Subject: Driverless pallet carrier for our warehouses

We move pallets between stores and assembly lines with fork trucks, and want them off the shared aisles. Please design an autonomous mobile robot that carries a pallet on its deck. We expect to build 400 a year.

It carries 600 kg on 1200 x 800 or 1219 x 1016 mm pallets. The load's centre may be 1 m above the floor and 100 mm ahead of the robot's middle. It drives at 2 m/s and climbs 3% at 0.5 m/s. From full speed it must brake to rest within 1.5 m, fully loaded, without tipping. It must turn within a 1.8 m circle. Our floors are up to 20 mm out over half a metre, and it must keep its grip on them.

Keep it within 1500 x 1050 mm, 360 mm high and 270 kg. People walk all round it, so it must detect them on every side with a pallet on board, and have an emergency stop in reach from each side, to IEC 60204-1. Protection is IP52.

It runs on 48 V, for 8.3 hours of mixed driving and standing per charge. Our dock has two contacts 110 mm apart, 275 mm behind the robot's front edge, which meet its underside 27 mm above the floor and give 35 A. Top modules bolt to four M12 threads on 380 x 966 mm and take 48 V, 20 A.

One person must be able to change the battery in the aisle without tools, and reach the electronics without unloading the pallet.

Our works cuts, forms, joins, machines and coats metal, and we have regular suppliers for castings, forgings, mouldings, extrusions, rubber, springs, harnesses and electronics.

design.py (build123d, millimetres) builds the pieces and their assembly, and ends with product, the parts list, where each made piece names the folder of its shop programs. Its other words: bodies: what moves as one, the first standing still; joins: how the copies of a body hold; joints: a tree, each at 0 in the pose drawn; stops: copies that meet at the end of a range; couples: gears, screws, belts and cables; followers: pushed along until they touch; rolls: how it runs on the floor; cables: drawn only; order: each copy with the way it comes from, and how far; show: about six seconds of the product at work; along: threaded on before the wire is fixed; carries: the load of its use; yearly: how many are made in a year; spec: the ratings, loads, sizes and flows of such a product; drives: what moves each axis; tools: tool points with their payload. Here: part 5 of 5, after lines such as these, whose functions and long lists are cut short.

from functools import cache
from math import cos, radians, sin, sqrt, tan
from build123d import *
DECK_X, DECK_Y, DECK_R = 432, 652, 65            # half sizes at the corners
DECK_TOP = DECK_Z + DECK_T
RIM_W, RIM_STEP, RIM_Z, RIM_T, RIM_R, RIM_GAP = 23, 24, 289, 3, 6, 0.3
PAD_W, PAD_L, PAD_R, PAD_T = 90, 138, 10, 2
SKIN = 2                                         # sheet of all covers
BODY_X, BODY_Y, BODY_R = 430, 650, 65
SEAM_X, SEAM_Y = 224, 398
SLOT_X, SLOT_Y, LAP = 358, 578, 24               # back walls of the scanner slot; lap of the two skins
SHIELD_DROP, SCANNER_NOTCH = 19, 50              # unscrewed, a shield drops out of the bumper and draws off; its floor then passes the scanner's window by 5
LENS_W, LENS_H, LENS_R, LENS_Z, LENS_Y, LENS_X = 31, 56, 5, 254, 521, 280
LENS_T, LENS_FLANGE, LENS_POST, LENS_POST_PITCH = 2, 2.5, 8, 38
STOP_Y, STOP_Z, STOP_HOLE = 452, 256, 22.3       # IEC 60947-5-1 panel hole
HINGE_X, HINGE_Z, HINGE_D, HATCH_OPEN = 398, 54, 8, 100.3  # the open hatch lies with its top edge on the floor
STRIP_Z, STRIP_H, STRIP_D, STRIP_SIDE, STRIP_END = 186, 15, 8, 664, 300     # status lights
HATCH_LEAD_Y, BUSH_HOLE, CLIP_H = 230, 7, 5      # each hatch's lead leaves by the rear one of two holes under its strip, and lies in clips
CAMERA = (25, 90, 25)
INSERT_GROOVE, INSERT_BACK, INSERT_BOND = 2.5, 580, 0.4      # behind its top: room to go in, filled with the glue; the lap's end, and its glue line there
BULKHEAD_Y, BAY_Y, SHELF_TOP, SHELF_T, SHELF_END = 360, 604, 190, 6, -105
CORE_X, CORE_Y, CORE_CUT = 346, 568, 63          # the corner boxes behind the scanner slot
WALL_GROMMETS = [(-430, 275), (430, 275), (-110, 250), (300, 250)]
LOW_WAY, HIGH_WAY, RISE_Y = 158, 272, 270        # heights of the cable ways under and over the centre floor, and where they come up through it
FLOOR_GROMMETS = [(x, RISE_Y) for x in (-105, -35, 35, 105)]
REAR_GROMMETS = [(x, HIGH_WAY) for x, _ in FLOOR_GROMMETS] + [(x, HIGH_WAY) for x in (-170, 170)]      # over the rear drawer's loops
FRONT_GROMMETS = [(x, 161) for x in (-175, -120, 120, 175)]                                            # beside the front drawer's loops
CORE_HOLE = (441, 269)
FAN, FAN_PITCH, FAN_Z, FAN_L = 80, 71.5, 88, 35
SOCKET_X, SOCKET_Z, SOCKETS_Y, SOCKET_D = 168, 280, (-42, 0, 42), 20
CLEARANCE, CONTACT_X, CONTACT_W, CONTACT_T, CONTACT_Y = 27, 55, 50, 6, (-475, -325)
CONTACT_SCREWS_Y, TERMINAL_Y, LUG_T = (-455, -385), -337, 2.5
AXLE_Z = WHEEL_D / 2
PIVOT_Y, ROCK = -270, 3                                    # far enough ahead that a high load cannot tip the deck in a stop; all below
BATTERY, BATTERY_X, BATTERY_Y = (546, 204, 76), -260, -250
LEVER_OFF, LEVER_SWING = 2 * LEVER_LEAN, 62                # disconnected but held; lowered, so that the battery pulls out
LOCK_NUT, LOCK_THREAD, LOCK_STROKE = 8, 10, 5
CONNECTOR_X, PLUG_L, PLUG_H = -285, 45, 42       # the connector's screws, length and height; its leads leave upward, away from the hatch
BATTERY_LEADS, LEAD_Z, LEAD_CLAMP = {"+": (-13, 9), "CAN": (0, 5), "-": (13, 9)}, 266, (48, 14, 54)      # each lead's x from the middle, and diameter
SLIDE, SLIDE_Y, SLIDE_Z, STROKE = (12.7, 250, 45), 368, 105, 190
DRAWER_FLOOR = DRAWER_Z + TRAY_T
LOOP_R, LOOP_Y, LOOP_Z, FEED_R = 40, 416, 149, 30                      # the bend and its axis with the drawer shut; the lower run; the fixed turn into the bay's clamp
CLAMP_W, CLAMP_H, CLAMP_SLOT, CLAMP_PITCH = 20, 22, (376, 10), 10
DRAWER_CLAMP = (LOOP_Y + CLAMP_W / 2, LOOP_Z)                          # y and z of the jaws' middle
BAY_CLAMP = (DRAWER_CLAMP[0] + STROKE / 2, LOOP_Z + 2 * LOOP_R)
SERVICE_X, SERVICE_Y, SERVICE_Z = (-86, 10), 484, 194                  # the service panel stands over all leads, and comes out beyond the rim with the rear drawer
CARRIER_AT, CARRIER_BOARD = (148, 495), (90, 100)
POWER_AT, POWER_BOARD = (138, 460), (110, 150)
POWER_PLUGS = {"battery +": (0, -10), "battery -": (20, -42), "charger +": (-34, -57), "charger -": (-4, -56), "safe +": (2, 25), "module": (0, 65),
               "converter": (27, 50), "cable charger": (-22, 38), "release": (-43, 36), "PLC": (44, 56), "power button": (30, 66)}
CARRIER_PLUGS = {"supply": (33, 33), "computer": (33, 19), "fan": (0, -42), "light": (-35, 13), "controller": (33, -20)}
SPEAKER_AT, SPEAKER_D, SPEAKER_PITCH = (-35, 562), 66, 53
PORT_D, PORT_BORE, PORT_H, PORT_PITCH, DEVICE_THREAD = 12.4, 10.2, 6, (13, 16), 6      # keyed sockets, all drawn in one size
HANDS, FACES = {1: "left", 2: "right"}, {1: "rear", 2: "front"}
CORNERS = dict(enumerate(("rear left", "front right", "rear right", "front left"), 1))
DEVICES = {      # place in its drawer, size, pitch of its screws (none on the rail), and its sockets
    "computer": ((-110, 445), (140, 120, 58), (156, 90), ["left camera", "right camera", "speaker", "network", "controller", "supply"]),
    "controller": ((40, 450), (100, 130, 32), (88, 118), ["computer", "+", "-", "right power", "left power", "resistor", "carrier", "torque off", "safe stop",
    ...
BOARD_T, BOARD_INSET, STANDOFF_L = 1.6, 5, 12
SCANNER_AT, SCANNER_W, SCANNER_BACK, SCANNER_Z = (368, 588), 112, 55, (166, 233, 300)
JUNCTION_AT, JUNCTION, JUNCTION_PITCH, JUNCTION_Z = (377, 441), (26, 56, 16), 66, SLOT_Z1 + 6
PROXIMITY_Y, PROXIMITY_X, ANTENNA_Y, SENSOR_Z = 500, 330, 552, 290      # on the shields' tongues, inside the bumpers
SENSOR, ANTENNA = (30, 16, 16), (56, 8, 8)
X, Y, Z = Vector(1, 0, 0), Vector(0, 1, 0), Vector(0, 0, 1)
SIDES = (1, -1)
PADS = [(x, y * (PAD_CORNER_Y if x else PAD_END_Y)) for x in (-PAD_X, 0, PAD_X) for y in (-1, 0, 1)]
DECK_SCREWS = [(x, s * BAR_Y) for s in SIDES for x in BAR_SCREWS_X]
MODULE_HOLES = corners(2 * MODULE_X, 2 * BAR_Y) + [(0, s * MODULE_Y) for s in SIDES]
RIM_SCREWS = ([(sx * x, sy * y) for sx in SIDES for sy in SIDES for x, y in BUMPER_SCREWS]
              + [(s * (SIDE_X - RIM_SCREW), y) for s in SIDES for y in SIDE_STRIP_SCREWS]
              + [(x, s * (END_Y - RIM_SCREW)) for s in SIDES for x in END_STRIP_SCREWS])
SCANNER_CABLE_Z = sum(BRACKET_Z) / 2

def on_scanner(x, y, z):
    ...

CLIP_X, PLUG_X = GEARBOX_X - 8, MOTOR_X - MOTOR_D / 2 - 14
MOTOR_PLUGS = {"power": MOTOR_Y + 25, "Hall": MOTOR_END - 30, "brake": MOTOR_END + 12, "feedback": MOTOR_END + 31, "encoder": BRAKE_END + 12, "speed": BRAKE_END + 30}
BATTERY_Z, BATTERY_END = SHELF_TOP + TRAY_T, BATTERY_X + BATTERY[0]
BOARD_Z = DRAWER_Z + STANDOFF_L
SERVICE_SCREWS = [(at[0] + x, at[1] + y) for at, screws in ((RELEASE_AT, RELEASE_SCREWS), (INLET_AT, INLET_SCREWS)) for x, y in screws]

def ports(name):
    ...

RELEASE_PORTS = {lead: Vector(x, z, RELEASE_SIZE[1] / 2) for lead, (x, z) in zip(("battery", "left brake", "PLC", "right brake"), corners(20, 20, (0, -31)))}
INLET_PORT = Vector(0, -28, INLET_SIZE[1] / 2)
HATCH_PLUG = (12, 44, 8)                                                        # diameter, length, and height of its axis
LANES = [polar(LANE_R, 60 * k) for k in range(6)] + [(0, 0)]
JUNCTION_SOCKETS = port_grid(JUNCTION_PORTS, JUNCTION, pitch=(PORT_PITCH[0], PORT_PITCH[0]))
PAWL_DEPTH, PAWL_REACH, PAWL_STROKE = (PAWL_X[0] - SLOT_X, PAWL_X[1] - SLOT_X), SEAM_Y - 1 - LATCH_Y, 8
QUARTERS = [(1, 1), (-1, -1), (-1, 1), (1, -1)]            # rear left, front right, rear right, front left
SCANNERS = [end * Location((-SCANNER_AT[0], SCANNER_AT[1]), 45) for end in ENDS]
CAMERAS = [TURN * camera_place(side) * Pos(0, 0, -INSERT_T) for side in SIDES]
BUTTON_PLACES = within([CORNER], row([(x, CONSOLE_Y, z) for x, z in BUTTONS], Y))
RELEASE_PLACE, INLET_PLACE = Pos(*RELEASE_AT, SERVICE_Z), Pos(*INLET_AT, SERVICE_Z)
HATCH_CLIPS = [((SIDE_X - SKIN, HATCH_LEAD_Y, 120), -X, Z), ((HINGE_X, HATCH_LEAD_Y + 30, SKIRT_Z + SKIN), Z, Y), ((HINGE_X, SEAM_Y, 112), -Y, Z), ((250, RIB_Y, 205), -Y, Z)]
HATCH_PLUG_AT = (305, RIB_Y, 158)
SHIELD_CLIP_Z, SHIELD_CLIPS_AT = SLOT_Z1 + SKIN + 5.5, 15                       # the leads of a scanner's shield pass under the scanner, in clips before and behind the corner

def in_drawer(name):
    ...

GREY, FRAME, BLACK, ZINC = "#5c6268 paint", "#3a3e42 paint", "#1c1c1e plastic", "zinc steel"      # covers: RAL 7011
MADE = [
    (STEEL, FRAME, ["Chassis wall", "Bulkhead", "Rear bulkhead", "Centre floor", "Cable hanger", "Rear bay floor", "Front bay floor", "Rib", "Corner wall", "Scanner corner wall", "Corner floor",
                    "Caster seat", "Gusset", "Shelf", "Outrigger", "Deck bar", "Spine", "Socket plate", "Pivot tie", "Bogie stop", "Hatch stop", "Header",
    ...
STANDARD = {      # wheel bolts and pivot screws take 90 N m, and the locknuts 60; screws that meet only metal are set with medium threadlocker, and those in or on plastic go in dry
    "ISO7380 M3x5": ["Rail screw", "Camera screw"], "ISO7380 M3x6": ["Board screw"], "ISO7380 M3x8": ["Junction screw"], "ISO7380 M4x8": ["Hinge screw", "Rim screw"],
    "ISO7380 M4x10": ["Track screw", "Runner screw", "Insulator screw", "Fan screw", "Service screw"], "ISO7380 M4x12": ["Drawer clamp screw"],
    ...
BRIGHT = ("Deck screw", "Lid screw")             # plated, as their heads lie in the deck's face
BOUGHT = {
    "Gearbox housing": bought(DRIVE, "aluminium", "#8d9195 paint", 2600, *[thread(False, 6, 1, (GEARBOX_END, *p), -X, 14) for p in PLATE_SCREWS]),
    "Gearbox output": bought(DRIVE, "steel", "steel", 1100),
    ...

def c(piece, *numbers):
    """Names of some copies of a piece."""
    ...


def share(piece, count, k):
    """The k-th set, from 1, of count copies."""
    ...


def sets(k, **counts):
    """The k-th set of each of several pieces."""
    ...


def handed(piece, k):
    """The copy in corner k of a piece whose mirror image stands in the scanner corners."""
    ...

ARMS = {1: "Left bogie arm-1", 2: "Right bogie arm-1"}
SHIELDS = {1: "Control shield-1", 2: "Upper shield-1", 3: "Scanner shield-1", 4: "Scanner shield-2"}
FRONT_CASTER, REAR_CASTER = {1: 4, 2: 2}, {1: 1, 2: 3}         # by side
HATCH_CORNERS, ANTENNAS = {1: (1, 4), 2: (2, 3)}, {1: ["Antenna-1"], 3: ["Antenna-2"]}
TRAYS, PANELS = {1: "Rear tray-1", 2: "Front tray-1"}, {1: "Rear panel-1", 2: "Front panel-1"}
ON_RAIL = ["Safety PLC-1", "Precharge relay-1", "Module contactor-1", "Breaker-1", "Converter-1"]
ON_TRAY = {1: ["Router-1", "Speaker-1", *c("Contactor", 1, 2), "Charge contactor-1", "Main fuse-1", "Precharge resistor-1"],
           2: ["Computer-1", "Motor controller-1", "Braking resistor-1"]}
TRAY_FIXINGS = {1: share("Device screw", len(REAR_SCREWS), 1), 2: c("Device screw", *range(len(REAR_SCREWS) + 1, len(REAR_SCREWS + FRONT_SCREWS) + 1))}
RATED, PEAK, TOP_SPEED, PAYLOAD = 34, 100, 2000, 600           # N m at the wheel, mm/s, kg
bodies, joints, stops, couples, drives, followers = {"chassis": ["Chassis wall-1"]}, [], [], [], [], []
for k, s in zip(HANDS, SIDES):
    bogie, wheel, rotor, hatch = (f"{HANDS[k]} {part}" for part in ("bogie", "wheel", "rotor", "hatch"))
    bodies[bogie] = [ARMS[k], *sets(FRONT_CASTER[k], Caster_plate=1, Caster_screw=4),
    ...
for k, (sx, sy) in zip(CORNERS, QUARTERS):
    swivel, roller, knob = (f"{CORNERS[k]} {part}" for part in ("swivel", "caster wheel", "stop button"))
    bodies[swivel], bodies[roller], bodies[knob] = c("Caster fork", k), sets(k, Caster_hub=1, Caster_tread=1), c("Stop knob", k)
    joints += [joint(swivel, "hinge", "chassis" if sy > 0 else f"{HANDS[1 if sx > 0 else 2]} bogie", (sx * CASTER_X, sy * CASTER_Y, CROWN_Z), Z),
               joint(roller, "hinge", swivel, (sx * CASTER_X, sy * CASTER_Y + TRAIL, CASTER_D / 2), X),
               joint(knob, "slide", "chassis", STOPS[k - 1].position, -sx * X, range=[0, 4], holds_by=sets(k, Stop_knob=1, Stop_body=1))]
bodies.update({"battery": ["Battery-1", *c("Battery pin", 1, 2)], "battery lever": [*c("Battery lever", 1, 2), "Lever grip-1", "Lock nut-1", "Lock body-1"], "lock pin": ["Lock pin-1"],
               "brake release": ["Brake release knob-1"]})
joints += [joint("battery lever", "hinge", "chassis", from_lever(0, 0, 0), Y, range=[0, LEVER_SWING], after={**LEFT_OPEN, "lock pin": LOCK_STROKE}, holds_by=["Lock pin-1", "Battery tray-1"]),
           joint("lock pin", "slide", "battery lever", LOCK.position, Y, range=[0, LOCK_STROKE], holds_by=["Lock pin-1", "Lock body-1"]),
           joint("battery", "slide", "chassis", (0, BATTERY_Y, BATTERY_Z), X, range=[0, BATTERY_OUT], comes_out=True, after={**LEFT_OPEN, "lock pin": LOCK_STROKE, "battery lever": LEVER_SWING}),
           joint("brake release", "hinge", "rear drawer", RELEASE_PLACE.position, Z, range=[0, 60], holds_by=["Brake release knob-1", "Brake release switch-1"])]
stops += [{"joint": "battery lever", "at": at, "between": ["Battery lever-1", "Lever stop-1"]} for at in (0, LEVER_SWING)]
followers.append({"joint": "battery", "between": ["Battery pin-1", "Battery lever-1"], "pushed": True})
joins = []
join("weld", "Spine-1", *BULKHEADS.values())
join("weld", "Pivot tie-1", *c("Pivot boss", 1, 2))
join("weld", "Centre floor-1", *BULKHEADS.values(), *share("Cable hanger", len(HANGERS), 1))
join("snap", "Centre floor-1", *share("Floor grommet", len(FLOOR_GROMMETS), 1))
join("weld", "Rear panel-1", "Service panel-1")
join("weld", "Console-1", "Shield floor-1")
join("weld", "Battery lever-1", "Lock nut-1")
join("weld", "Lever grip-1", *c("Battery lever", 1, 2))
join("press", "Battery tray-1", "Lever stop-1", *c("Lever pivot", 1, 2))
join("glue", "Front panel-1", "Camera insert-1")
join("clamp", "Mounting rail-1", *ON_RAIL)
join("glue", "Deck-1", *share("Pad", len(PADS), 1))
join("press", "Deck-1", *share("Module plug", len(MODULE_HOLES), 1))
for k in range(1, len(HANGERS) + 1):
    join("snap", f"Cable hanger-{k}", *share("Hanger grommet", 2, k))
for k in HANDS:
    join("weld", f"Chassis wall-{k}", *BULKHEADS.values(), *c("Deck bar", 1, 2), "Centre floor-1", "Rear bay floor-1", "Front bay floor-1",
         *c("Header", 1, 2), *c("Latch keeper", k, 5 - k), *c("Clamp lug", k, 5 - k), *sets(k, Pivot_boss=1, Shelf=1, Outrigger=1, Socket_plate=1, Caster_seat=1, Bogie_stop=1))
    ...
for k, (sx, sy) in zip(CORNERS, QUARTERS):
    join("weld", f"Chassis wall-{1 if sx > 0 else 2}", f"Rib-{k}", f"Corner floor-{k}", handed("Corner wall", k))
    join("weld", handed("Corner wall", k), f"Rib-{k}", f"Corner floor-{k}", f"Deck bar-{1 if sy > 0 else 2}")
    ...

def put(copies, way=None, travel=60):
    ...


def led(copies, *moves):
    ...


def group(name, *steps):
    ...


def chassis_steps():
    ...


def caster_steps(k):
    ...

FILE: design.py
def running_gear_steps():
    for k, s in zip(HANDS, SIDES):
        out, hand = s * X, HANDS[k]
        gear_motor = sets(k, Gearbox_housing=1, Gearbox_output=1, Gearbox_pinion=1, Motor_housing=1, Motor_stator=1, Motor_rotor=1, Motor_bearing=2, Brake_magnet=1, Brake_disc=1,
                          Encoder=1, Encoder_disc=1)
        for j, way in zip((2 * k - 1, 2 * k), (out, -out)):
            yield from (put(f"Slide shim-{j}", -way, 30), put(f"Slide track-{j}", -way, 30), put(share("Track screw", 2, j), way, 200))
        yield group(f"{hand} shaft", put(f"Drive shaft-{k}"), put(f"Gearbox key-{k}", s * Z), put(sets(2 * k - 1, Bearing_inner_ring=1, Bearing_outer_ring=1), out, 120),
                    put(sets(k, Inner_spacer=1, Outer_spacer=1), out, 120), put(sets(2 * k, Bearing_inner_ring=1, Bearing_outer_ring=1), out, 120), put(f"Hub key-{k}", s * Z))
        yield group(f"{hand} drive", put(gear_motor), put(f"Gearbox plate-{k}", out), put(share("Plate screw", 4, k), out))
        yield group(f"{hand} bogie", put(ARMS[k]), put(f"Gearbox dowel-{k}", -out), put(f"Pivot bush-{2 * k - 1}", -out), put(f"Pivot bush-{2 * k}", out), put(f"@{hand} shaft", out, 200),
                    put(f"Bearing cap-{k}", out), put(share("Cap screw", 4, k), out), put(f"Lip seal-{k}", out), put(f"@{hand} drive", -out, 120), put(share("Gearbox screw", 4, k), out, 120),
                    put(f"Wheel hub-{k}", out), put(f"Hub washer-{k}", out), put(f"Tab washer-{k}", out), put(f"Locknut-{k}", out), *caster_steps(FRONT_CASTER[k]))
        yield group(f"{hand} wheel", put(f"Wheel core-{k}"), {"put": c("Tread", k), "in_place": "poured"})       # moulded onto the core
    for k, s in zip(HANDS, SIDES):
        yield from (put(f"@{HANDS[k]} bogie", s * X, 350), put(f"Pivot washer-{k}", s * X, 100), put(f"Pivot screw-{k}", s * X, 130), put(f"@{HANDS[k]} wheel", s * X, 130),
                    put(share("Wheel washer", 4, k), s * X, 100), put(share("Wheel bolt", 4, k), s * X, 130), *caster_steps(REAR_CASTER[k]))


def battery_steps():
    yield group("lever", put("Lever grip-1"), put("Battery lever-1", Y), put("Battery lever-2", -Y), put("Lock nut-1", Y))
    yield group("battery", put("Battery tray-1"), put("@lever", Z, 110), put(["Lever pivot-1", "Lever stop-1"], -Y, 30), put("Lever pivot-2", Y, 30),
                put("Battery-1", Z, 110), put("Battery pin-1", Y), put("Battery pin-2", -Y), put(["Lock body-1", "Lock pin-1"], Y))
    yield from (put("@battery", X, 760), put("Battery socket-1", -X, 160), put(c("Socket screw", 1, 2), Z, 130), put(share("Tray screw", 4, 1), Z, 130),
                put("Lead clamp-1", -X, 160), put(c("Lead clamp screw", 1, 2), Y, 30))


def corner_steps():
    for k, (sx, sy) in zip(CORNERS, QUARTERS):
        out, name = (sx * X + sy * Y).normalized(), CORNERS[k]
        cover_nuts, shield_nuts, lenses = share("Cover nut", 4, k), share("Shield nut", 4, k), (2 * k - 1, 2 * k)
        yield group(f"{name} cover", put(handed("Lower cover", k)), put(handed("Cover top", k), Z), put(cover_nuts[:2], sy * Y, 30), put(cover_nuts[2:], sx * X, 30))
        yield from (put(f"Corner grommet-{k}", sx * X), put(f"@{name} cover", out, 300), put(share("Cover screw", 4, k)[:2], -sy * Y, 30), put(share("Cover screw", 4, k)[2:], -sx * X, 30))
        if k > 2:
            j, across = k - 2, Plane(SCANNERS[k - 3]).x_dir
            yield from (put(f"Scanner seat-{j}", out, 200), put(share("Seat screw", 4, j), out, 200), put(f"Scanner grommet-{j}", out, 200), put(share("Scanner bracket", 2, j), out, 200),
                        put(share("Bracket screw", 4, j), out, 200), put(sets(j, Scanner_housing=1, Scanner_hood=1), Z, 160),
                        put(share("Scanner screw", 4, j)[:2], across, 30), put(share("Scanner screw", 4, j)[2:], -across, 30))
        for j, way in zip(lenses, (sx * X, sy * Y)):
            yield group(f"signal light {j}", put(f"Signal lens-{j}"), put(f"Light board-{j}", -way), put(share("Light screw", 2, j), -way))
        console = [put(share("Control button", 4, 1), out), put(share("Button nut", 4, 1), -out, 40)] if k == 1 else []
        yield group(f"{name} shield", put(SHIELDS[k]), put(handed("Shield floor", k), -Z), *([put("Console-1", Z, 100)] if console else []), put(shield_nuts[:2], sy * Y, 30), put(shield_nuts[2:], sx * X, 30),
                    put(share("Junction standoff", 2, k), -Z, 30), *console, put(f"@signal light {lenses[0]}", -sx * X, 30), put(f"@signal light {lenses[1]}", -sy * Y, 30), put(f"Stop plate-{k}", sx * X),
                    put(sets(k, Stop_body=1, Stop_knob=1), sx * X), put(f"Stop nut-{k}", -sx * X, 50), put(f"Junction box-{k}", Z, 100), put(share("Junction screw", 2, k), Z, 100),
                    put(share("Proximity sensor", 2, k) + ANTENNAS.get(k, []), out), *([put(share("Shield clip", 2, k - 2), -out, 30)] if k > 2 else []))
        yield led(f"@{name} shield", -SHIELD_DROP * Z, 300 * out)     # the way by which it also comes off under the deck
        yield from (put(share("Shield screw", 4, k)[:2], -sy * Y, 30), led(share("Shield screw", 4, k)[2:], -40 * sx * X, -30 * Z, 60 * sy * Y))


def drawer_steps():
    for j, camera in enumerate(CAMERAS, 1):
        yield group(f"camera {j}", put(f"Depth camera-{j}"), put(f"Camera strap-{j}", -Plane(camera).z_dir), put(share("Camera screw", 2, j), -Plane(camera).z_dir))
    yield group("cameras", put("Camera insert-1"), put("@camera 1", Y), put("@camera 2", Y), put(share("Strap screw", 4, 1), Y))
    under_panel = (-21 * Z, -80 * Y, 120 * Z)
    gear = {1: [put("Power board-1", Z, 100), put("Mounting rail-1", Z, 100), put(share("Rail screw", 3, 1), Z, 100), led(ON_RAIL, 30 * Z, -60 * Y, 120 * Z),
                led(["Brake release switch-1", "Brake release knob-1"], *under_panel), led("Charge socket-1", *under_panel), put(share("Service screw", len(SERVICE_SCREWS), 1), Z)],
            2: [put("Carrier board-1", Z, 100)]}
    for k, s in zip(FACES, SIDES):
        out, sides = s * Y, list(zip((2 * k - 1, 2 * k), (s * X, -s * X)))
        yield group(f"{FACES[k]} drawer", put(PANELS[k]), put(f"Panel band-{k}", Z), *[put("Service panel-1", -out)] * (k == 1), put(TRAYS[k], -out, 100), put(share("Board standoff", 4, k), -Z),
                    *[step for j, way in sides for step in (put(f"Slide runner-{j}", way), put(share("Runner screw", 2, j), -way, 100))],
                    *[put(sets(j, Latch_housing=1, Latch_spindle=1), out, 90) for j, _ in sides], put(share("Latch nut", 2, k), -out, 220), put(share("Latch cam", 2, k), -out, 220),
                    put(share("Cam screw", 2, k), -out, 220), *[led("@cameras", (INSERT_GROOVE - 0.2) * Y, -3 * Z, 76 * Y, 150 * Z)] * (k == 2), led(ON_TRAY[k], STANDOFF_L * Z, -260 * out), put(TRAY_FIXINGS[k], -Z),
                    *gear[k], put(share("Board screw", 4, k), Z, 200), put(f"Loop pan-{k}", Z), put(f"Drawer clamp-{k}", Z),
                    *[put(share("Drawer clamp screw", 2, j), way) for j, way in sides],
                    put(f"End light strip-{k}", out, 80), put(f"End diffuser-{k}", out, 80))
        yield put(f"@{FACES[k]} drawer", out, 300)                    # with its cams turned open


def hatch_steps():
    for k, s in zip(HANDS, SIDES):
        out, (on_face, on_return, *fixed) = s * X, share("Lead clip", 4, k)
        yield from (put(share("Hatch pad", 2, k), out), put(sets(k, Ejector_body=2, Ejector_pin=2), out, 80), put([*fixed, f"Hatch plug-{k}"], -Y, 30))
        yield group(f"{HANDS[k]} hatch", put(f"Hatch-{k}"), put(f"Hatch band-{k}", Z), put(f"Side light strip-{k}", out, 80), put(f"Side diffuser-{k}", out, 80),
                    put(sets(k, Latch_case=2, Latch_pawl=2), -out), put(share("Latch button", 2, k), out, 80), put(share("Hinge", 2, k), -out), put(share("Hinge screw", 4, k), -Z),
                    put([f"Lead bush-{k}", on_face], -out), put(on_return, Z, 30))
        yield put(f"@{HANDS[k]} hatch", out, 120)                     # with its sprung pawls and hinge pins drawn back


def deck_steps():
    yield group("deck", put("Deck-1"), put(sets(1, Bumper=2, Scanner_bumper=2), -Z), put(sets(1, Side_strip=2, End_strip=2), -Z), put(share("Rim screw", len(RIM_SCREWS), 1), -Z))
    yield from (put("@deck", Z, 80), put(share("Deck screw", len(DECK_SCREWS), 1), Z), put(share("Module plug", len(MODULE_HOLES), 1), Z), put(c("Lid gasket", 1, 2), Z),
                put(share("Lid washer", 8, 1), Z), put(c("Lid", 1, 2), Z), put(share("Lid screw", 8, 1), Z), put(share("Pad", len(PADS), 1), Z))


# ---- Electrics
# 48 V rail: battery (47.7 V, 34.2 Ah; its output is on only while the pilot contacts are mated) -> connector (160 A) -> main fuse (125 A); leads of 16 mm2.
#   Drive branch: first contactor -> second contactor (150 A each) -> motor controller (2 x 18 A rated, 2 x 55 A peak) -> each motor by its power cable (3 x 4 mm2).
#     Precharge, across the second contactor: precharge relay -> resistor (22 ohm, 2.5 A at most). The first contactor and the relay close; in 0.5 s the controller's 4 mF, the only
#     load, come within 0.2 V of the battery; the second contactor closes, and the relay opens. From then on either contactor alone cuts the branch.
#   Safe 48 V, from behind both contactors: module contactor (32 A; it closes after the precharge) -> power board, fuse 25 A, XT60 -> module socket (20 A, 2 x 4 mm2).
#   Power board: fuse 7.5 A -> main switch -> converter. The power button turns the switch on, and the PLC holds it until the computer has shut down; then all is dead.
#   Charging: contacts (35 A) -> charge contactor, which breaks both poles -> power board, fuse 50 A. The socket for a cable charger (12 A) has a fuse of 15 A.
# 24 V rail: converter (10 A) -> breaker -> PLC with scanners, junction boxes, light strips, coils and brakes (6 A); router (1 A); rear fan (0.5 A); module socket (2 A);
#   carrier board (4 A) -> computer, motor controller's logic and encoders, front fan and light strip. It stays on in a safety stop.
# 5 V rail: computer's USB -> both depth cameras. The computer's amplifier drives the speaker.
# Ethernet: the router's switch -> computer, both scanners, PLC and a module socket. The computer commands the motor controller, which has both motors' Hall and encoder cables.
# Safety PLC, inputs: both scanners; each encoder's second output, by which it picks the scanners' fields and trips on overspeed; each brake's feedback switch; the mirror contacts
#   of the four contactors and the relay; the battery's CAN; by the junction boxes the four stop buttons (two channels), eight proximity sensors and four control buttons.
# Safety PLC, outputs: the coils of contactors and relay; the controller's safe stop and safe torque off (two channels each); the lights; and each brake (24 V, 0.7 A) by a two-pole
#   output of its own with test pulses. No brake cable has a core that is always live, and the varistor at each coil lets it fall in 30 ms.
# Safety stop, by a stop button or a scanner: category 1 to IEC 60204-1. The module contactor opens at once, and on the safe stop signal the controller brakes both wheels by their
#   motors on a ramp of 1.5 m/s2: 1.33 s and 1.33 m from 2 m/s, 64 N m a wheel when laden. The treads keep rolling, as they need a friction of 0.45 at most. What the battery
#   doesn't take (2.3 kW, 1.7 kJ) goes by the chopper into the braking resistor. The PLC watches the ramp on both encoders. At a standstill, or after 1.5 s at the latest, it cuts
#   the drives: safe torque off, both contactors open, and the brakes fall to hold the robot. They fall on turning wheels only if the ramp or the power fails; the PLC then keeps
#   the scanners' largest field until it is reset.
# Brake release switch, on the rear drawer's service panel: it takes both coils off the PLC and puts them in series on the battery (fuse 2 A); a further pole tells the PLC, which
#   keeps the drives off.
RED, DARK, LIGHT, ORANGE, GREEN, YELLOW = (f"{colour} rubber" for colour in ("#b3261e", "black", "grey", "#e07a1f", "#2e8b57", "#d9b310"))
FEED_Z, FEED_Y, RISER_Y, JUMPER_Z, DUCT_Z = BAY_CLAMP[1] + 2 * FEED_R, 500, -397, 133, 293
BANDS = {"rear": 185, "front": 85}               # half the width that a drawer's leads take in its clamps
WAYS = ("right drive", "corners", "trunk", "left drive", "right high", "left high")      # the grommets of each bulkhead, and of the floor
routes = []


def on(body, *points, radius=None):
    """Points of a route; each is a corner that is rounded to radius, or to a little over three diameters."""
    return [(body, Vector(point), radius) for point in points]


def back(leg):
    return leg[::-1]


def cable(d, finish, *legs):
    routes.append((d, finish, [spot for leg in legs for spot in leg]))


def looped(end, *tail):
    """The first or last leg of a route: through a drawer's loop, and by some points or from above to a terminal. It is laid when all the drawer's leads are known."""
    return [(end, tail if len(tail) > 1 else ((*tail[0][:2], LOOP_Z), *tail), None)]


@cache
def clamp_places(end):
    """A drawer's leads lie 1 apart or more, in the order of their terminals, and as near to them as there is room."""
    leads, places, edge = sorted((tail, d) for d, _, way in routes for body, tail, _ in way if body == end), {}, -BANDS[end]
    for tail, d in leads:
        places[tail] = max(tail[0][0], edge + d / 2)
        edge = places[tail] + d / 2 + 1
    edge = BANDS[end]
    for tail, d in leads[::-1]:
        places[tail] = min(places[tail], edge - d / 2)
        edge = places[tail] - d / 2 - 1
    return places


def rolling_loop(end, tail, d):
    """Over the roof, round into the bay's clamp, back under the roof, round the rolling bend and through the drawer's clamp. Between the clamps lie half the stroke and
    half a turn, wherever the drawer stands. The bend rolls out by half the drawer's travel; its points are those with the drawer shut"""
    x, s, upper = clamp_places(end)[tail], 1 if end == "rear" else -1, BAY_CLAMP[1]
    turn, bend = s * (BAY_CLAMP[0] + CLAMP_W / 2 + FEED_R), s * (LOOP_Y - LOOP_R)
    return (on("chassis", (x, s * FEED_Y, FEED_Z)) + on("chassis", (x, turn, FEED_Z), (x, turn, upper), radius=FEED_R)
            + on("chassis", (x, bend, upper), (x, bend, LOOP_Z), radius=LOOP_R)
            + on(f"{end} drawer", (x, s * DRAWER_CLAMP[0], LOOP_Z), (x, s * (LOOP_Y + CLAMP_W + 2.5 * d), LOOP_Z), *tail))


def laid(d, finish, route):
    """A route as a cable: straight runs, and arcs that share the runs between them."""
    first, last = (rolling_loop(body, spot, d) if body in BANDS else [(body, spot, radius)] for body, spot, radius in (route[0], route[-1]))
    way = back(first) + route[1:-1] + last
    runs = [b[1] - a[1] for a, b in zip(way, way[1:])]
    needs = [0, *((spot[2] or 3 * d + 1) * tan(radians(before.get_angle(after)) / 2) for spot, before, after in zip(way[1:], runs, runs[1:])), 0]
    room = [run.length / max(a + b, run.length) for run, a, b in zip(runs, needs, needs[1:])]
    through = [(*way[0][:2], runs[0])]
    for k, (body, point, _) in enumerate(way[1:-1], 1):
        reach = needs[k] * min(room[k - 1], room[k])
        through += [(body, point - runs[k - 1].normalized() * reach, runs[k - 1]), (body, point + runs[k].normalized() * reach, runs[k])]
    through.append((*way[-1][:2], runs[-1]))
    through = through[:1] + [spot for before, spot in zip(through, through[1:]) if (spot[1] - before[1]).length > 0.2]
    return {"d": d, "finish": finish, "through": [[body, [round(v, 2) for v in point], [round(v, 3) for v in run.normalized()]] for body, point, run in through]}


def lane(middle, k):
    """The k-th of the seven ways through a grommet."""
    return middle[0] + LANES[k][0], middle[1] + LANES[k][1]


def low_way(way, k, y):
    """A point of a lane under the centre floor, in line with the hangers' grommets."""
    x, z = lane((FLOOR_GROMMETS[WAYS.index(way)][0], LOW_WAY), k)
    return x, y, z


def high_way(way, k, y):
    x, z = lane(REAR_GROMMETS[WAYS.index(way)], k)
    return x, y, z


def into_rear(way, k, *tail):
    """Up through the centre floor if the way lies under it, through the rear bulkhead, and on to a terminal in the rear drawer."""
    rise = RISE_Y - LANES[k][1]
    before = [high_way(way, k, BULKHEAD_Y - 40)] if "high" in way else [low_way(way, k, rise), high_way(way, k, rise)]
    return on("chassis", *before, high_way(way, k, BULKHEAD_Y + 35)) + looped("rear", *tail)


def riser(way, k, top=FEED_Z):
    """From the hangers through the front bulkhead, and up beside the front drawer's loops."""
    (x, z), y = lane(FRONT_GROMMETS[WAYS.index(way)], k), RISER_Y + LANES[k][1]
    return on("chassis", low_way(way, k, -190), (x, 20 - BULKHEAD_Y, z), (x, y, z), (x, y, top))


def port(device, lead):
    return tuple((in_drawer(device) * Pos(ports(device)[lead])).position)


def side_port(place, spot):
    """A point ahead of a socket under the service panel, and that socket."""
    return [tuple(place.position + Vector(spot.X, -spot.Z - ahead, spot.Y)) for ahead in (30, 0)]


def board_top(centre, plug, s=1):
    return s * (centre[0] + plug[0]), s * (centre[1] + plug[1]), BOARD_Z + BOARD_T + PORT_H / 2


def power_at(plug):
    return board_top(POWER_AT, POWER_PLUGS[plug])


def carrier_at(plug):
    return board_top(CARRIER_AT, CARRIER_PLUGS[plug], -1)


def jumper(d, finish, end, a, b):
    height = max(max(a[2], b[2]) + 3 * d, JUMPER_Z)
    cable(d, finish, on(f"{end} drawer", a, (*a[:2], height), (*b[:2], height), b))


def from_battery(lead, finish, k, way, j, terminal):
    """Up out of the connector, through the lead clamp, and through the k-th lane of the wall's grommet."""
    (x, d), (y, z) = BATTERY_LEADS[lead], lane(WALL_GROMMETS[2], k)
    x += CONNECTOR_X
    cable(d, finish, on("chassis", (x, BATTERY_Y, BATTERY_Z + PLUG_H), (x, BATTERY_Y, LEAD_Z), (x, y, LEAD_Z), (-SEAM_X, y, z), (-90 + 8 * k, y, z)), into_rear(way, j, terminal))

for k, (finish, sign) in enumerate(zip((RED, DARK), "+-")):
    from_battery(sign, finish, 1 + k, "left high", 3 - 3 * k, port("main fuse", "battery " + sign))
    lug, barrel, rise = SIDES[k] * CONTACT_X, CLEARANCE + CONTACT_T + 4, PIVOT_Y + 62
    cable(8, finish, on("chassis", (lug, TERMINAL_Y + 26, barrel), (lug, rise, barrel), low_way("corners", 4 - k, rise)),
          into_rear("corners", 4 - k, port("charge contactor", "contact " + sign)))                                            # charging contacts
    source = port("second contactor", "out") if k == 0 else port("main fuse", "drive -")
    cable(9, finish, back(into_rear("trunk", 3 * k, source)), riser("trunk", 3 * k), looped("front", port("controller", sign)))      # feed of the motor controller
    jumper(8, finish, "rear", port("main fuse", "board " + sign), power_at("battery " + sign))
    jumper(8, finish, "rear", port("charge contactor", "board " + sign), power_at("charger " + sign))
from_battery("CAN", GREEN, 6, "right high", 6, port("PLC", "battery"))
for d, finish, a, b in [(9, RED, port("main fuse", "drive +"), port("first contactor", "in")), (9, RED, port("first contactor", "out"), port("second contactor", "in")),
                        (3, RED, port("first contactor", "precharge"), port("precharge relay", "in")), (3, RED, port("precharge relay", "out"), port("precharge", "in")),
                        (3, RED, port("precharge", "out"), port("second contactor", "precharge")),
                        (6, RED, port("second contactor", "module"), port("module contactor", "in")), (6, RED, port("module contactor", "out"), power_at("safe +")),
                        (7, LIGHT, power_at("converter"), port("converter", "in")), (7, LIGHT, port("converter", "out"), port("breaker", "in")),
                        (6, LIGHT, port("breaker", "PLC"), port("PLC", "supply")), (4, LIGHT, port("breaker", "router"), port("router", "supply")),
                        (4, LIGHT, power_at("PLC"), port("PLC", "board")), (5, GREEN, port("PLC", "network"), port("router", "PLC")),
                        *[(4, YELLOW, port("PLC", name), port(name, "coil")) for name in DEVICES if name.endswith(("contactor", "relay"))]]:
    jumper(d, finish, "rear", a, b)
for d, finish, start, (ahead, end) in [(7, DARK, power_at("cable charger"), side_port(INLET_PLACE, INLET_PORT)),
                                       (5, LIGHT, power_at("release"), side_port(RELEASE_PLACE, RELEASE_PORTS["battery"])),
                                       (7, YELLOW, port("PLC", "brakes"), side_port(RELEASE_PLACE, RELEASE_PORTS["PLC"]))]:      # under the service panel
    cable(d, finish, on("rear drawer", start, (*start[:2], end[2]), ahead, end))
jumper(5, LIGHT, "front", carrier_at("controller"), port("controller", "carrier"))
jumper(5, LIGHT, "front", carrier_at("computer"), port("computer", "supply"))
jumper(5, GREEN, "front", port("computer", "controller"), port("controller", "computer"))
jumper(7, ORANGE, "front", port("controller", "resistor"), port("braking resistor", "controller"))
SPEAKER_LEAD = [(SPEAKER_AT[0] - 15, y, z) for y, z in ((SERVICE_Y - 5, LOOP_Z), (SPEAKER_AT[1], LOOP_Z), (SPEAKER_AT[1], DRAWER_FLOOR + 28))]      # past the release switch
TRUNK = [(LIGHT, [port("breaker", "carrier")], carrier_at("supply")), (GREEN, [port("router", "computer")], port("computer", "network")),
         *[(YELLOW, [port("PLC", signal)], port("controller", signal)) for signal in ("torque off", "safe stop")], (DARK, SPEAKER_LEAD, port("computer", "speaker"))]
for k, (finish, rear, front) in zip((1, 2, 4, 6, 5), TRUNK):
    cable(6, finish, back(into_rear("trunk", k, *rear)), riser("trunk", k), looped("front", front))
SOCKET_ENDS = {1: ((9, power_at("module")), (6, port("breaker", "module")), (6, port("router", "module"))),
               2: [(7, port("PLC", "module " + use)) for use in ("inputs", "outputs", "safety")]}
for k, s in zip(HANDS, SIDES):
    hand = HANDS[k]
    bogie, hatch, high, low = f"{hand} bogie", f"{hand} hatch", f"{hand} high", f"{hand} drive"

    def side(body, *points):
        return on(body, *[(s * x, y, z) for x, y, z in points])
    for j, (name, d, finish) in enumerate((("power", 10, ORANGE), ("Hall", 5, DARK), ("encoder", 5, GREEN))):                 # to the motor controller
        way, plug, beside = j if s > 0 else 3 - j, MOTOR_PLUGS[name], PLUG_X - 16 - 6 * j
        last = [(CLIP_X, -70, AXLE_Z), (CLIP_X, plug, AXLE_Z)] if name == "power" else [(beside, -70, AXLE_Z), (beside, plug, AXLE_Z), (PLUG_X, plug, AXLE_Z)]
        cable(d, finish, looped("front", port("controller", f"{hand} {name}")), back(riser(low, way)), on("chassis", low_way(low, way, -125)), side(bogie, *last))
    ends = {"brake": side_port(RELEASE_PLACE, RELEASE_PORTS[f"{hand} brake"]), **{name: [port("PLC", f"{hand} {name}")] for name in ("feedback", "speed")}}
    for j, ((name, tail), finish) in enumerate(zip(ends.items(), (YELLOW, LIGHT, YELLOW))):                                    # to the safety circuit
        way, plug, beside, bight = 1 + j if s > 0 else 2 - j, MOTOR_PLUGS[name], PLUG_X - 36 - 6 * j, 170 - 8 * j
        cable(5, finish, back(into_rear(low, way, *tail)), on("chassis", low_way(low, way, bight)), side(bogie, (beside, bight, AXLE_Z), (beside, plug, AXLE_Z), (PLUG_X, plug, AXLE_Z)))
    # The hatch's light strip: through the bush, down the hatch to the hinge's axis, where the lead only twists, to the plug on the rib; and from there through the wall.
    face, foot, cover, rib = (Vector(point) + out * CLIP_H for point, out, _ in HATCH_CLIPS)
    plug, (y, z), bight = Vector(HATCH_PLUG_AT) - HATCH_PLUG[2] * Y, lane(WALL_GROMMETS[3], 3), SLOT_X - 20
    cable(4, LIGHT, side(hatch, (SLOT_X, face.Y, STRIP_Z), (bight, face.Y, STRIP_Z), (bight, face.Y, plug.Z), (face.X, face.Y, plug.Z), face - 15 * Z, foot - 30 * Y, foot + 20 * Y),
          side("chassis", cover - 20 * Z, cover + 10 * Z, plug + 70 * X, plug + HATCH_PLUG[1] / 2 * X))
    cable(4, LIGHT, side("chassis", plug - HATCH_PLUG[1] / 2 * X, (rib.X, rib.Y, plug.Z), rib + 25 * Z, (rib.X, y, z), (195, y, z)), into_rear(high, 1, port("PLC", f"{hand} hatch")))
    for j, (y, (d, terminal)) in enumerate(zip(SOCKETS_Y, SOCKET_ENDS[k])):                                                    # module sockets
        cable(d, DARK, side("chassis", (SOCKET_X, y, SOCKET_Z - 24), (SOCKET_X, y, 215), (70 + 20 * j, 110, 215)), into_rear(high, (2, 4, 5)[j], terminal))
    fan = (-25, s * (BULKHEAD_Y - 18))
    onward = into_rear("corners", 5, port("breaker", "fan")) if s > 0 else riser("corners", 5)[1:] + looped("front", carrier_at("fan"))
    cable(3, DARK, on("chassis", (*fan, FAN_Z + FAN / 2), (*fan, onward[0][1].Z)), onward)                                     # fan
    start, end, behind = s * (STRIP_END / 2 - 20), port("PLC", "light") if s > 0 else carrier_at("light"), s * (SLOT_Y - 18)
    level = [(start, s * SLOT_Y), (start, behind), *[(end[0], behind)] * (s > 0), end[:2]]
    cable(4, LIGHT, on(f"{FACES[k]} drawer", *[(*p, STRIP_Z) for p in level], end))                                            # drawer's light strip
    rear, socket = CAMERAS[k - 1] * Pos(0, 34, -CAMERA[2]), port("computer", f"{HANDS[3 - k]} camera")
    cable(4, DARK, on("front drawer", rear.position, (rear * Pos(0, 0, -25)).position, (*socket[:2], LOOP_Z), socket))         # depth camera
FRONT_LANES = {2: (0,), 4: (1, 2, 6)}
for k, (sx, sy) in zip(CORNERS, QUARTERS):
    def here(*points, radius=None):
        return on("chassis", *[(sx * x, sy * y, z) for x, y, z in points], radius=radius)

    def junction(lead, height):
        """Over a socket of the junction box, and down into it."""
        x, y, z = JUNCTION_SOCKETS[lead] + Vector(*JUNCTION_AT, JUNCTION_Z)
        return here((x, y, height), (x, y, z))

    def round_corner(rise):
        """From the shield's end to its side: inside the tongue, or in the clips under a scanner, where the leads drop with the shield and draw off with it."""
        inset, z = SKIN + CLIP_H, (SHIELD_CLIP_Z - 1.5 if k > 2 else DUCT_Z) + rise
        x, y = BODY_X - inset, BODY_Y - inset
        onward = [(x, 555, z), (x - 15, 535, z), (x - 15, 510, z), (x - 22, 480, 276)] if k > 2 else [(x, 530, z), (x - 10, 480, 278)]
        return here((320 if k > 2 else 350, y, z)) + here((x, y, z), radius=BODY_R - inset) + here(*onward)

    def bight(y, z, x=315):
        """Through the corner's grommet, and down into its box: the slack lets the shield be drawn off and unplugged."""
        return here((CORE_X + 10, y, z), (x, y, z), (x, 495, 195), (265, 495, 195))
    inset, crown, (y, z) = SKIN + LENS_POST + BOARD_T, SENSOR_Z + 12, CORE_HOLE
    cable(4, YELLOW, here((BODY_X - 39, STOP_Y, STOP_Z + 4), (BODY_X - 52, STOP_Y, STOP_Z + 4)), junction("stop", STOP_Z + 4))
    cable(4, LIGHT, here((BODY_X - inset, LENS_Y, LENS_Z), (BODY_X - inset - 13, LENS_Y, LENS_Z), (390, 485, 272)), junction("side lens", 272))
    cable(4, LIGHT, here((LENS_X, BODY_Y - inset, LENS_Z), (LENS_X, BODY_Y - inset - 16, LENS_Z), (LENS_X + 22, BODY_Y - inset - 12, 236 if k > 2 else 272)), round_corner(0),
          junction("end lens", 276))
    cable(3, DARK, here((BODY_X, PROXIMITY_Y, crown), (BODY_X - 13, PROXIMITY_Y, crown), (BODY_X - 13, PROXIMITY_Y - 8, 280)), junction("side sensor", 280))
    cable(3, DARK, here((PROXIMITY_X, BODY_Y, crown), (PROXIMITY_X, BODY_Y - 15, crown), *[(PROXIMITY_X - 14, BODY_Y - 15, 275)] * (k > 2)), round_corner(3.5), junction("end sensor", 279))
    leads = [(7, LIGHT, back(junction("trunk", z)) + bight(y - 3, z), port("PLC", CORNERS[k]))]                                # the shield's one plug
    if k > 2:
        leads += [(d, finish, here(*[tuple(on_scanner(x, y, SCANNER_CABLE_Z)) for y in (-SCANNER_BACK, -130)]), port(device, f"scanner {k}"))
                  for d, finish, x, device in ((6, YELLOW, 3.5, "PLC"), (5, GREEN, -3.5, "router"))]
    if k in ANTENNAS:
        leads.append((2.5, DARK, here((BODY_X + 4, ANTENNA_Y - 16, SENSOR_Z + ANTENNA[1]), (BODY_X + 4, ANTENNA_Y - 16, crown + 3.5), (BODY_X - 13, ANTENNA_Y - 16, crown + 3.5),
                                      (BODY_X - 13, ANTENNA_Y - 24, 282), (375, y + 14, 282)) + bight(y + 4, z + 3, 308), port("router", f"antenna {k}")))
    if k == 1:
        leads.append((3, LIGHT, back(junction("power button", z - 3)) + bight(y + 4, z - 3, 322), power_at("power button")))
        for j, place in enumerate(BUTTON_PLACES):
            cable(3, LIGHT, on("chassis", (place * Pos(0, 0, -28)).position, (place * Pos(0, 0, -45)).position), junction("buttons", 264 + 3 * j))
    for j, (d, finish, first, terminal) in enumerate(leads):
        y, z = lane(WALL_GROMMETS[1], (3, 0, 5, 4)[j])
        onward = looped("rear", terminal) if sy > 0 else back(riser("corners", FRONT_LANES[k][j], z)) + into_rear("corners", FRONT_LANES[k][j], terminal)
        cable(d, finish, first, here((265, y, z), (190, y, z)), onward)
cables = [laid(*route) for route in routes]

product = {
    "name": "Autonomous pallet robot",
    "yearly": 400,
    "pieces": {**{name: {"folder": name.lower().replace(" ", "_"), "material": material, "finish": finish} for material, finish, names in MADE for name in names},
               **{name: {"bought": standard, **({"finish": ZINC} if name in BRIGHT else {})} for standard, names in STANDARD.items() for name in names}, **BOUGHT},
    "bodies": bodies,
    "joins": joins,
    "joints": joints,
    "stops": stops,
    "followers": followers,
    "couples": couples,
    "drives": drives,
    "tools": [{"on": "Deck-1", "at": [0, 0, DECK_TOP], "payload_kg": PAYLOAD}],
    "rolls": {"along": list(-Y), "wheels": [[f"{HANDS[k]} wheel", f"Tread-{k}"] for k in HANDS] + [[f"{CORNERS[k]} caster wheel", f"Caster tread-{k}"] for k in CORNERS]},
    "carries": [{"on": share("Pad", len(PADS), 1), "newtons": round(PAYLOAD * 9.81)}],
    "cables": cables,
    "order": [*chassis_steps(), *running_gear_steps(), *battery_steps(), *corner_steps(), *drawer_steps(), *hatch_steps(), *deck_steps()],
    "show": [{"light": True, "seconds": 0.2}, {"move": {"roll": 800}, "seconds": 1.3}, {"move": {f"{corner} swivel": 180 for corner in CORNERS.values()}, "seconds": 0.5},
             {"move": {"roll": 0}, "seconds": 1.3}, {"move": {"front latch 1": 90, "front latch 2": 90, "left hatch pawl 1": PAWL_STROKE, "left hatch pawl 2": PAWL_STROKE}, "seconds": 0.2},
             {"move": {"left hatch": HATCH_OPEN}, "seconds": 0.5}, {"move": {"lock pin": LOCK_STROKE}, "seconds": 0.1},
             {"move": {"front drawer": STROKE, "battery lever": LEVER_SWING}, "seconds": 2.5, "steady": True}, {"move": {"battery": BATTERY[0] / 2}, "seconds": 0.4}],
    "spec": {"size": [2 * (DECK_X + RIM_W), 2 * (DECK_Y + RIM_W), DECK_TOP + PAD_T], "grams": 240000, "volts": 48, "ip": 52, "run_hours": 8.3},      # the deck is bedded on the bays' walls in a bead of sealant, not drawn
}
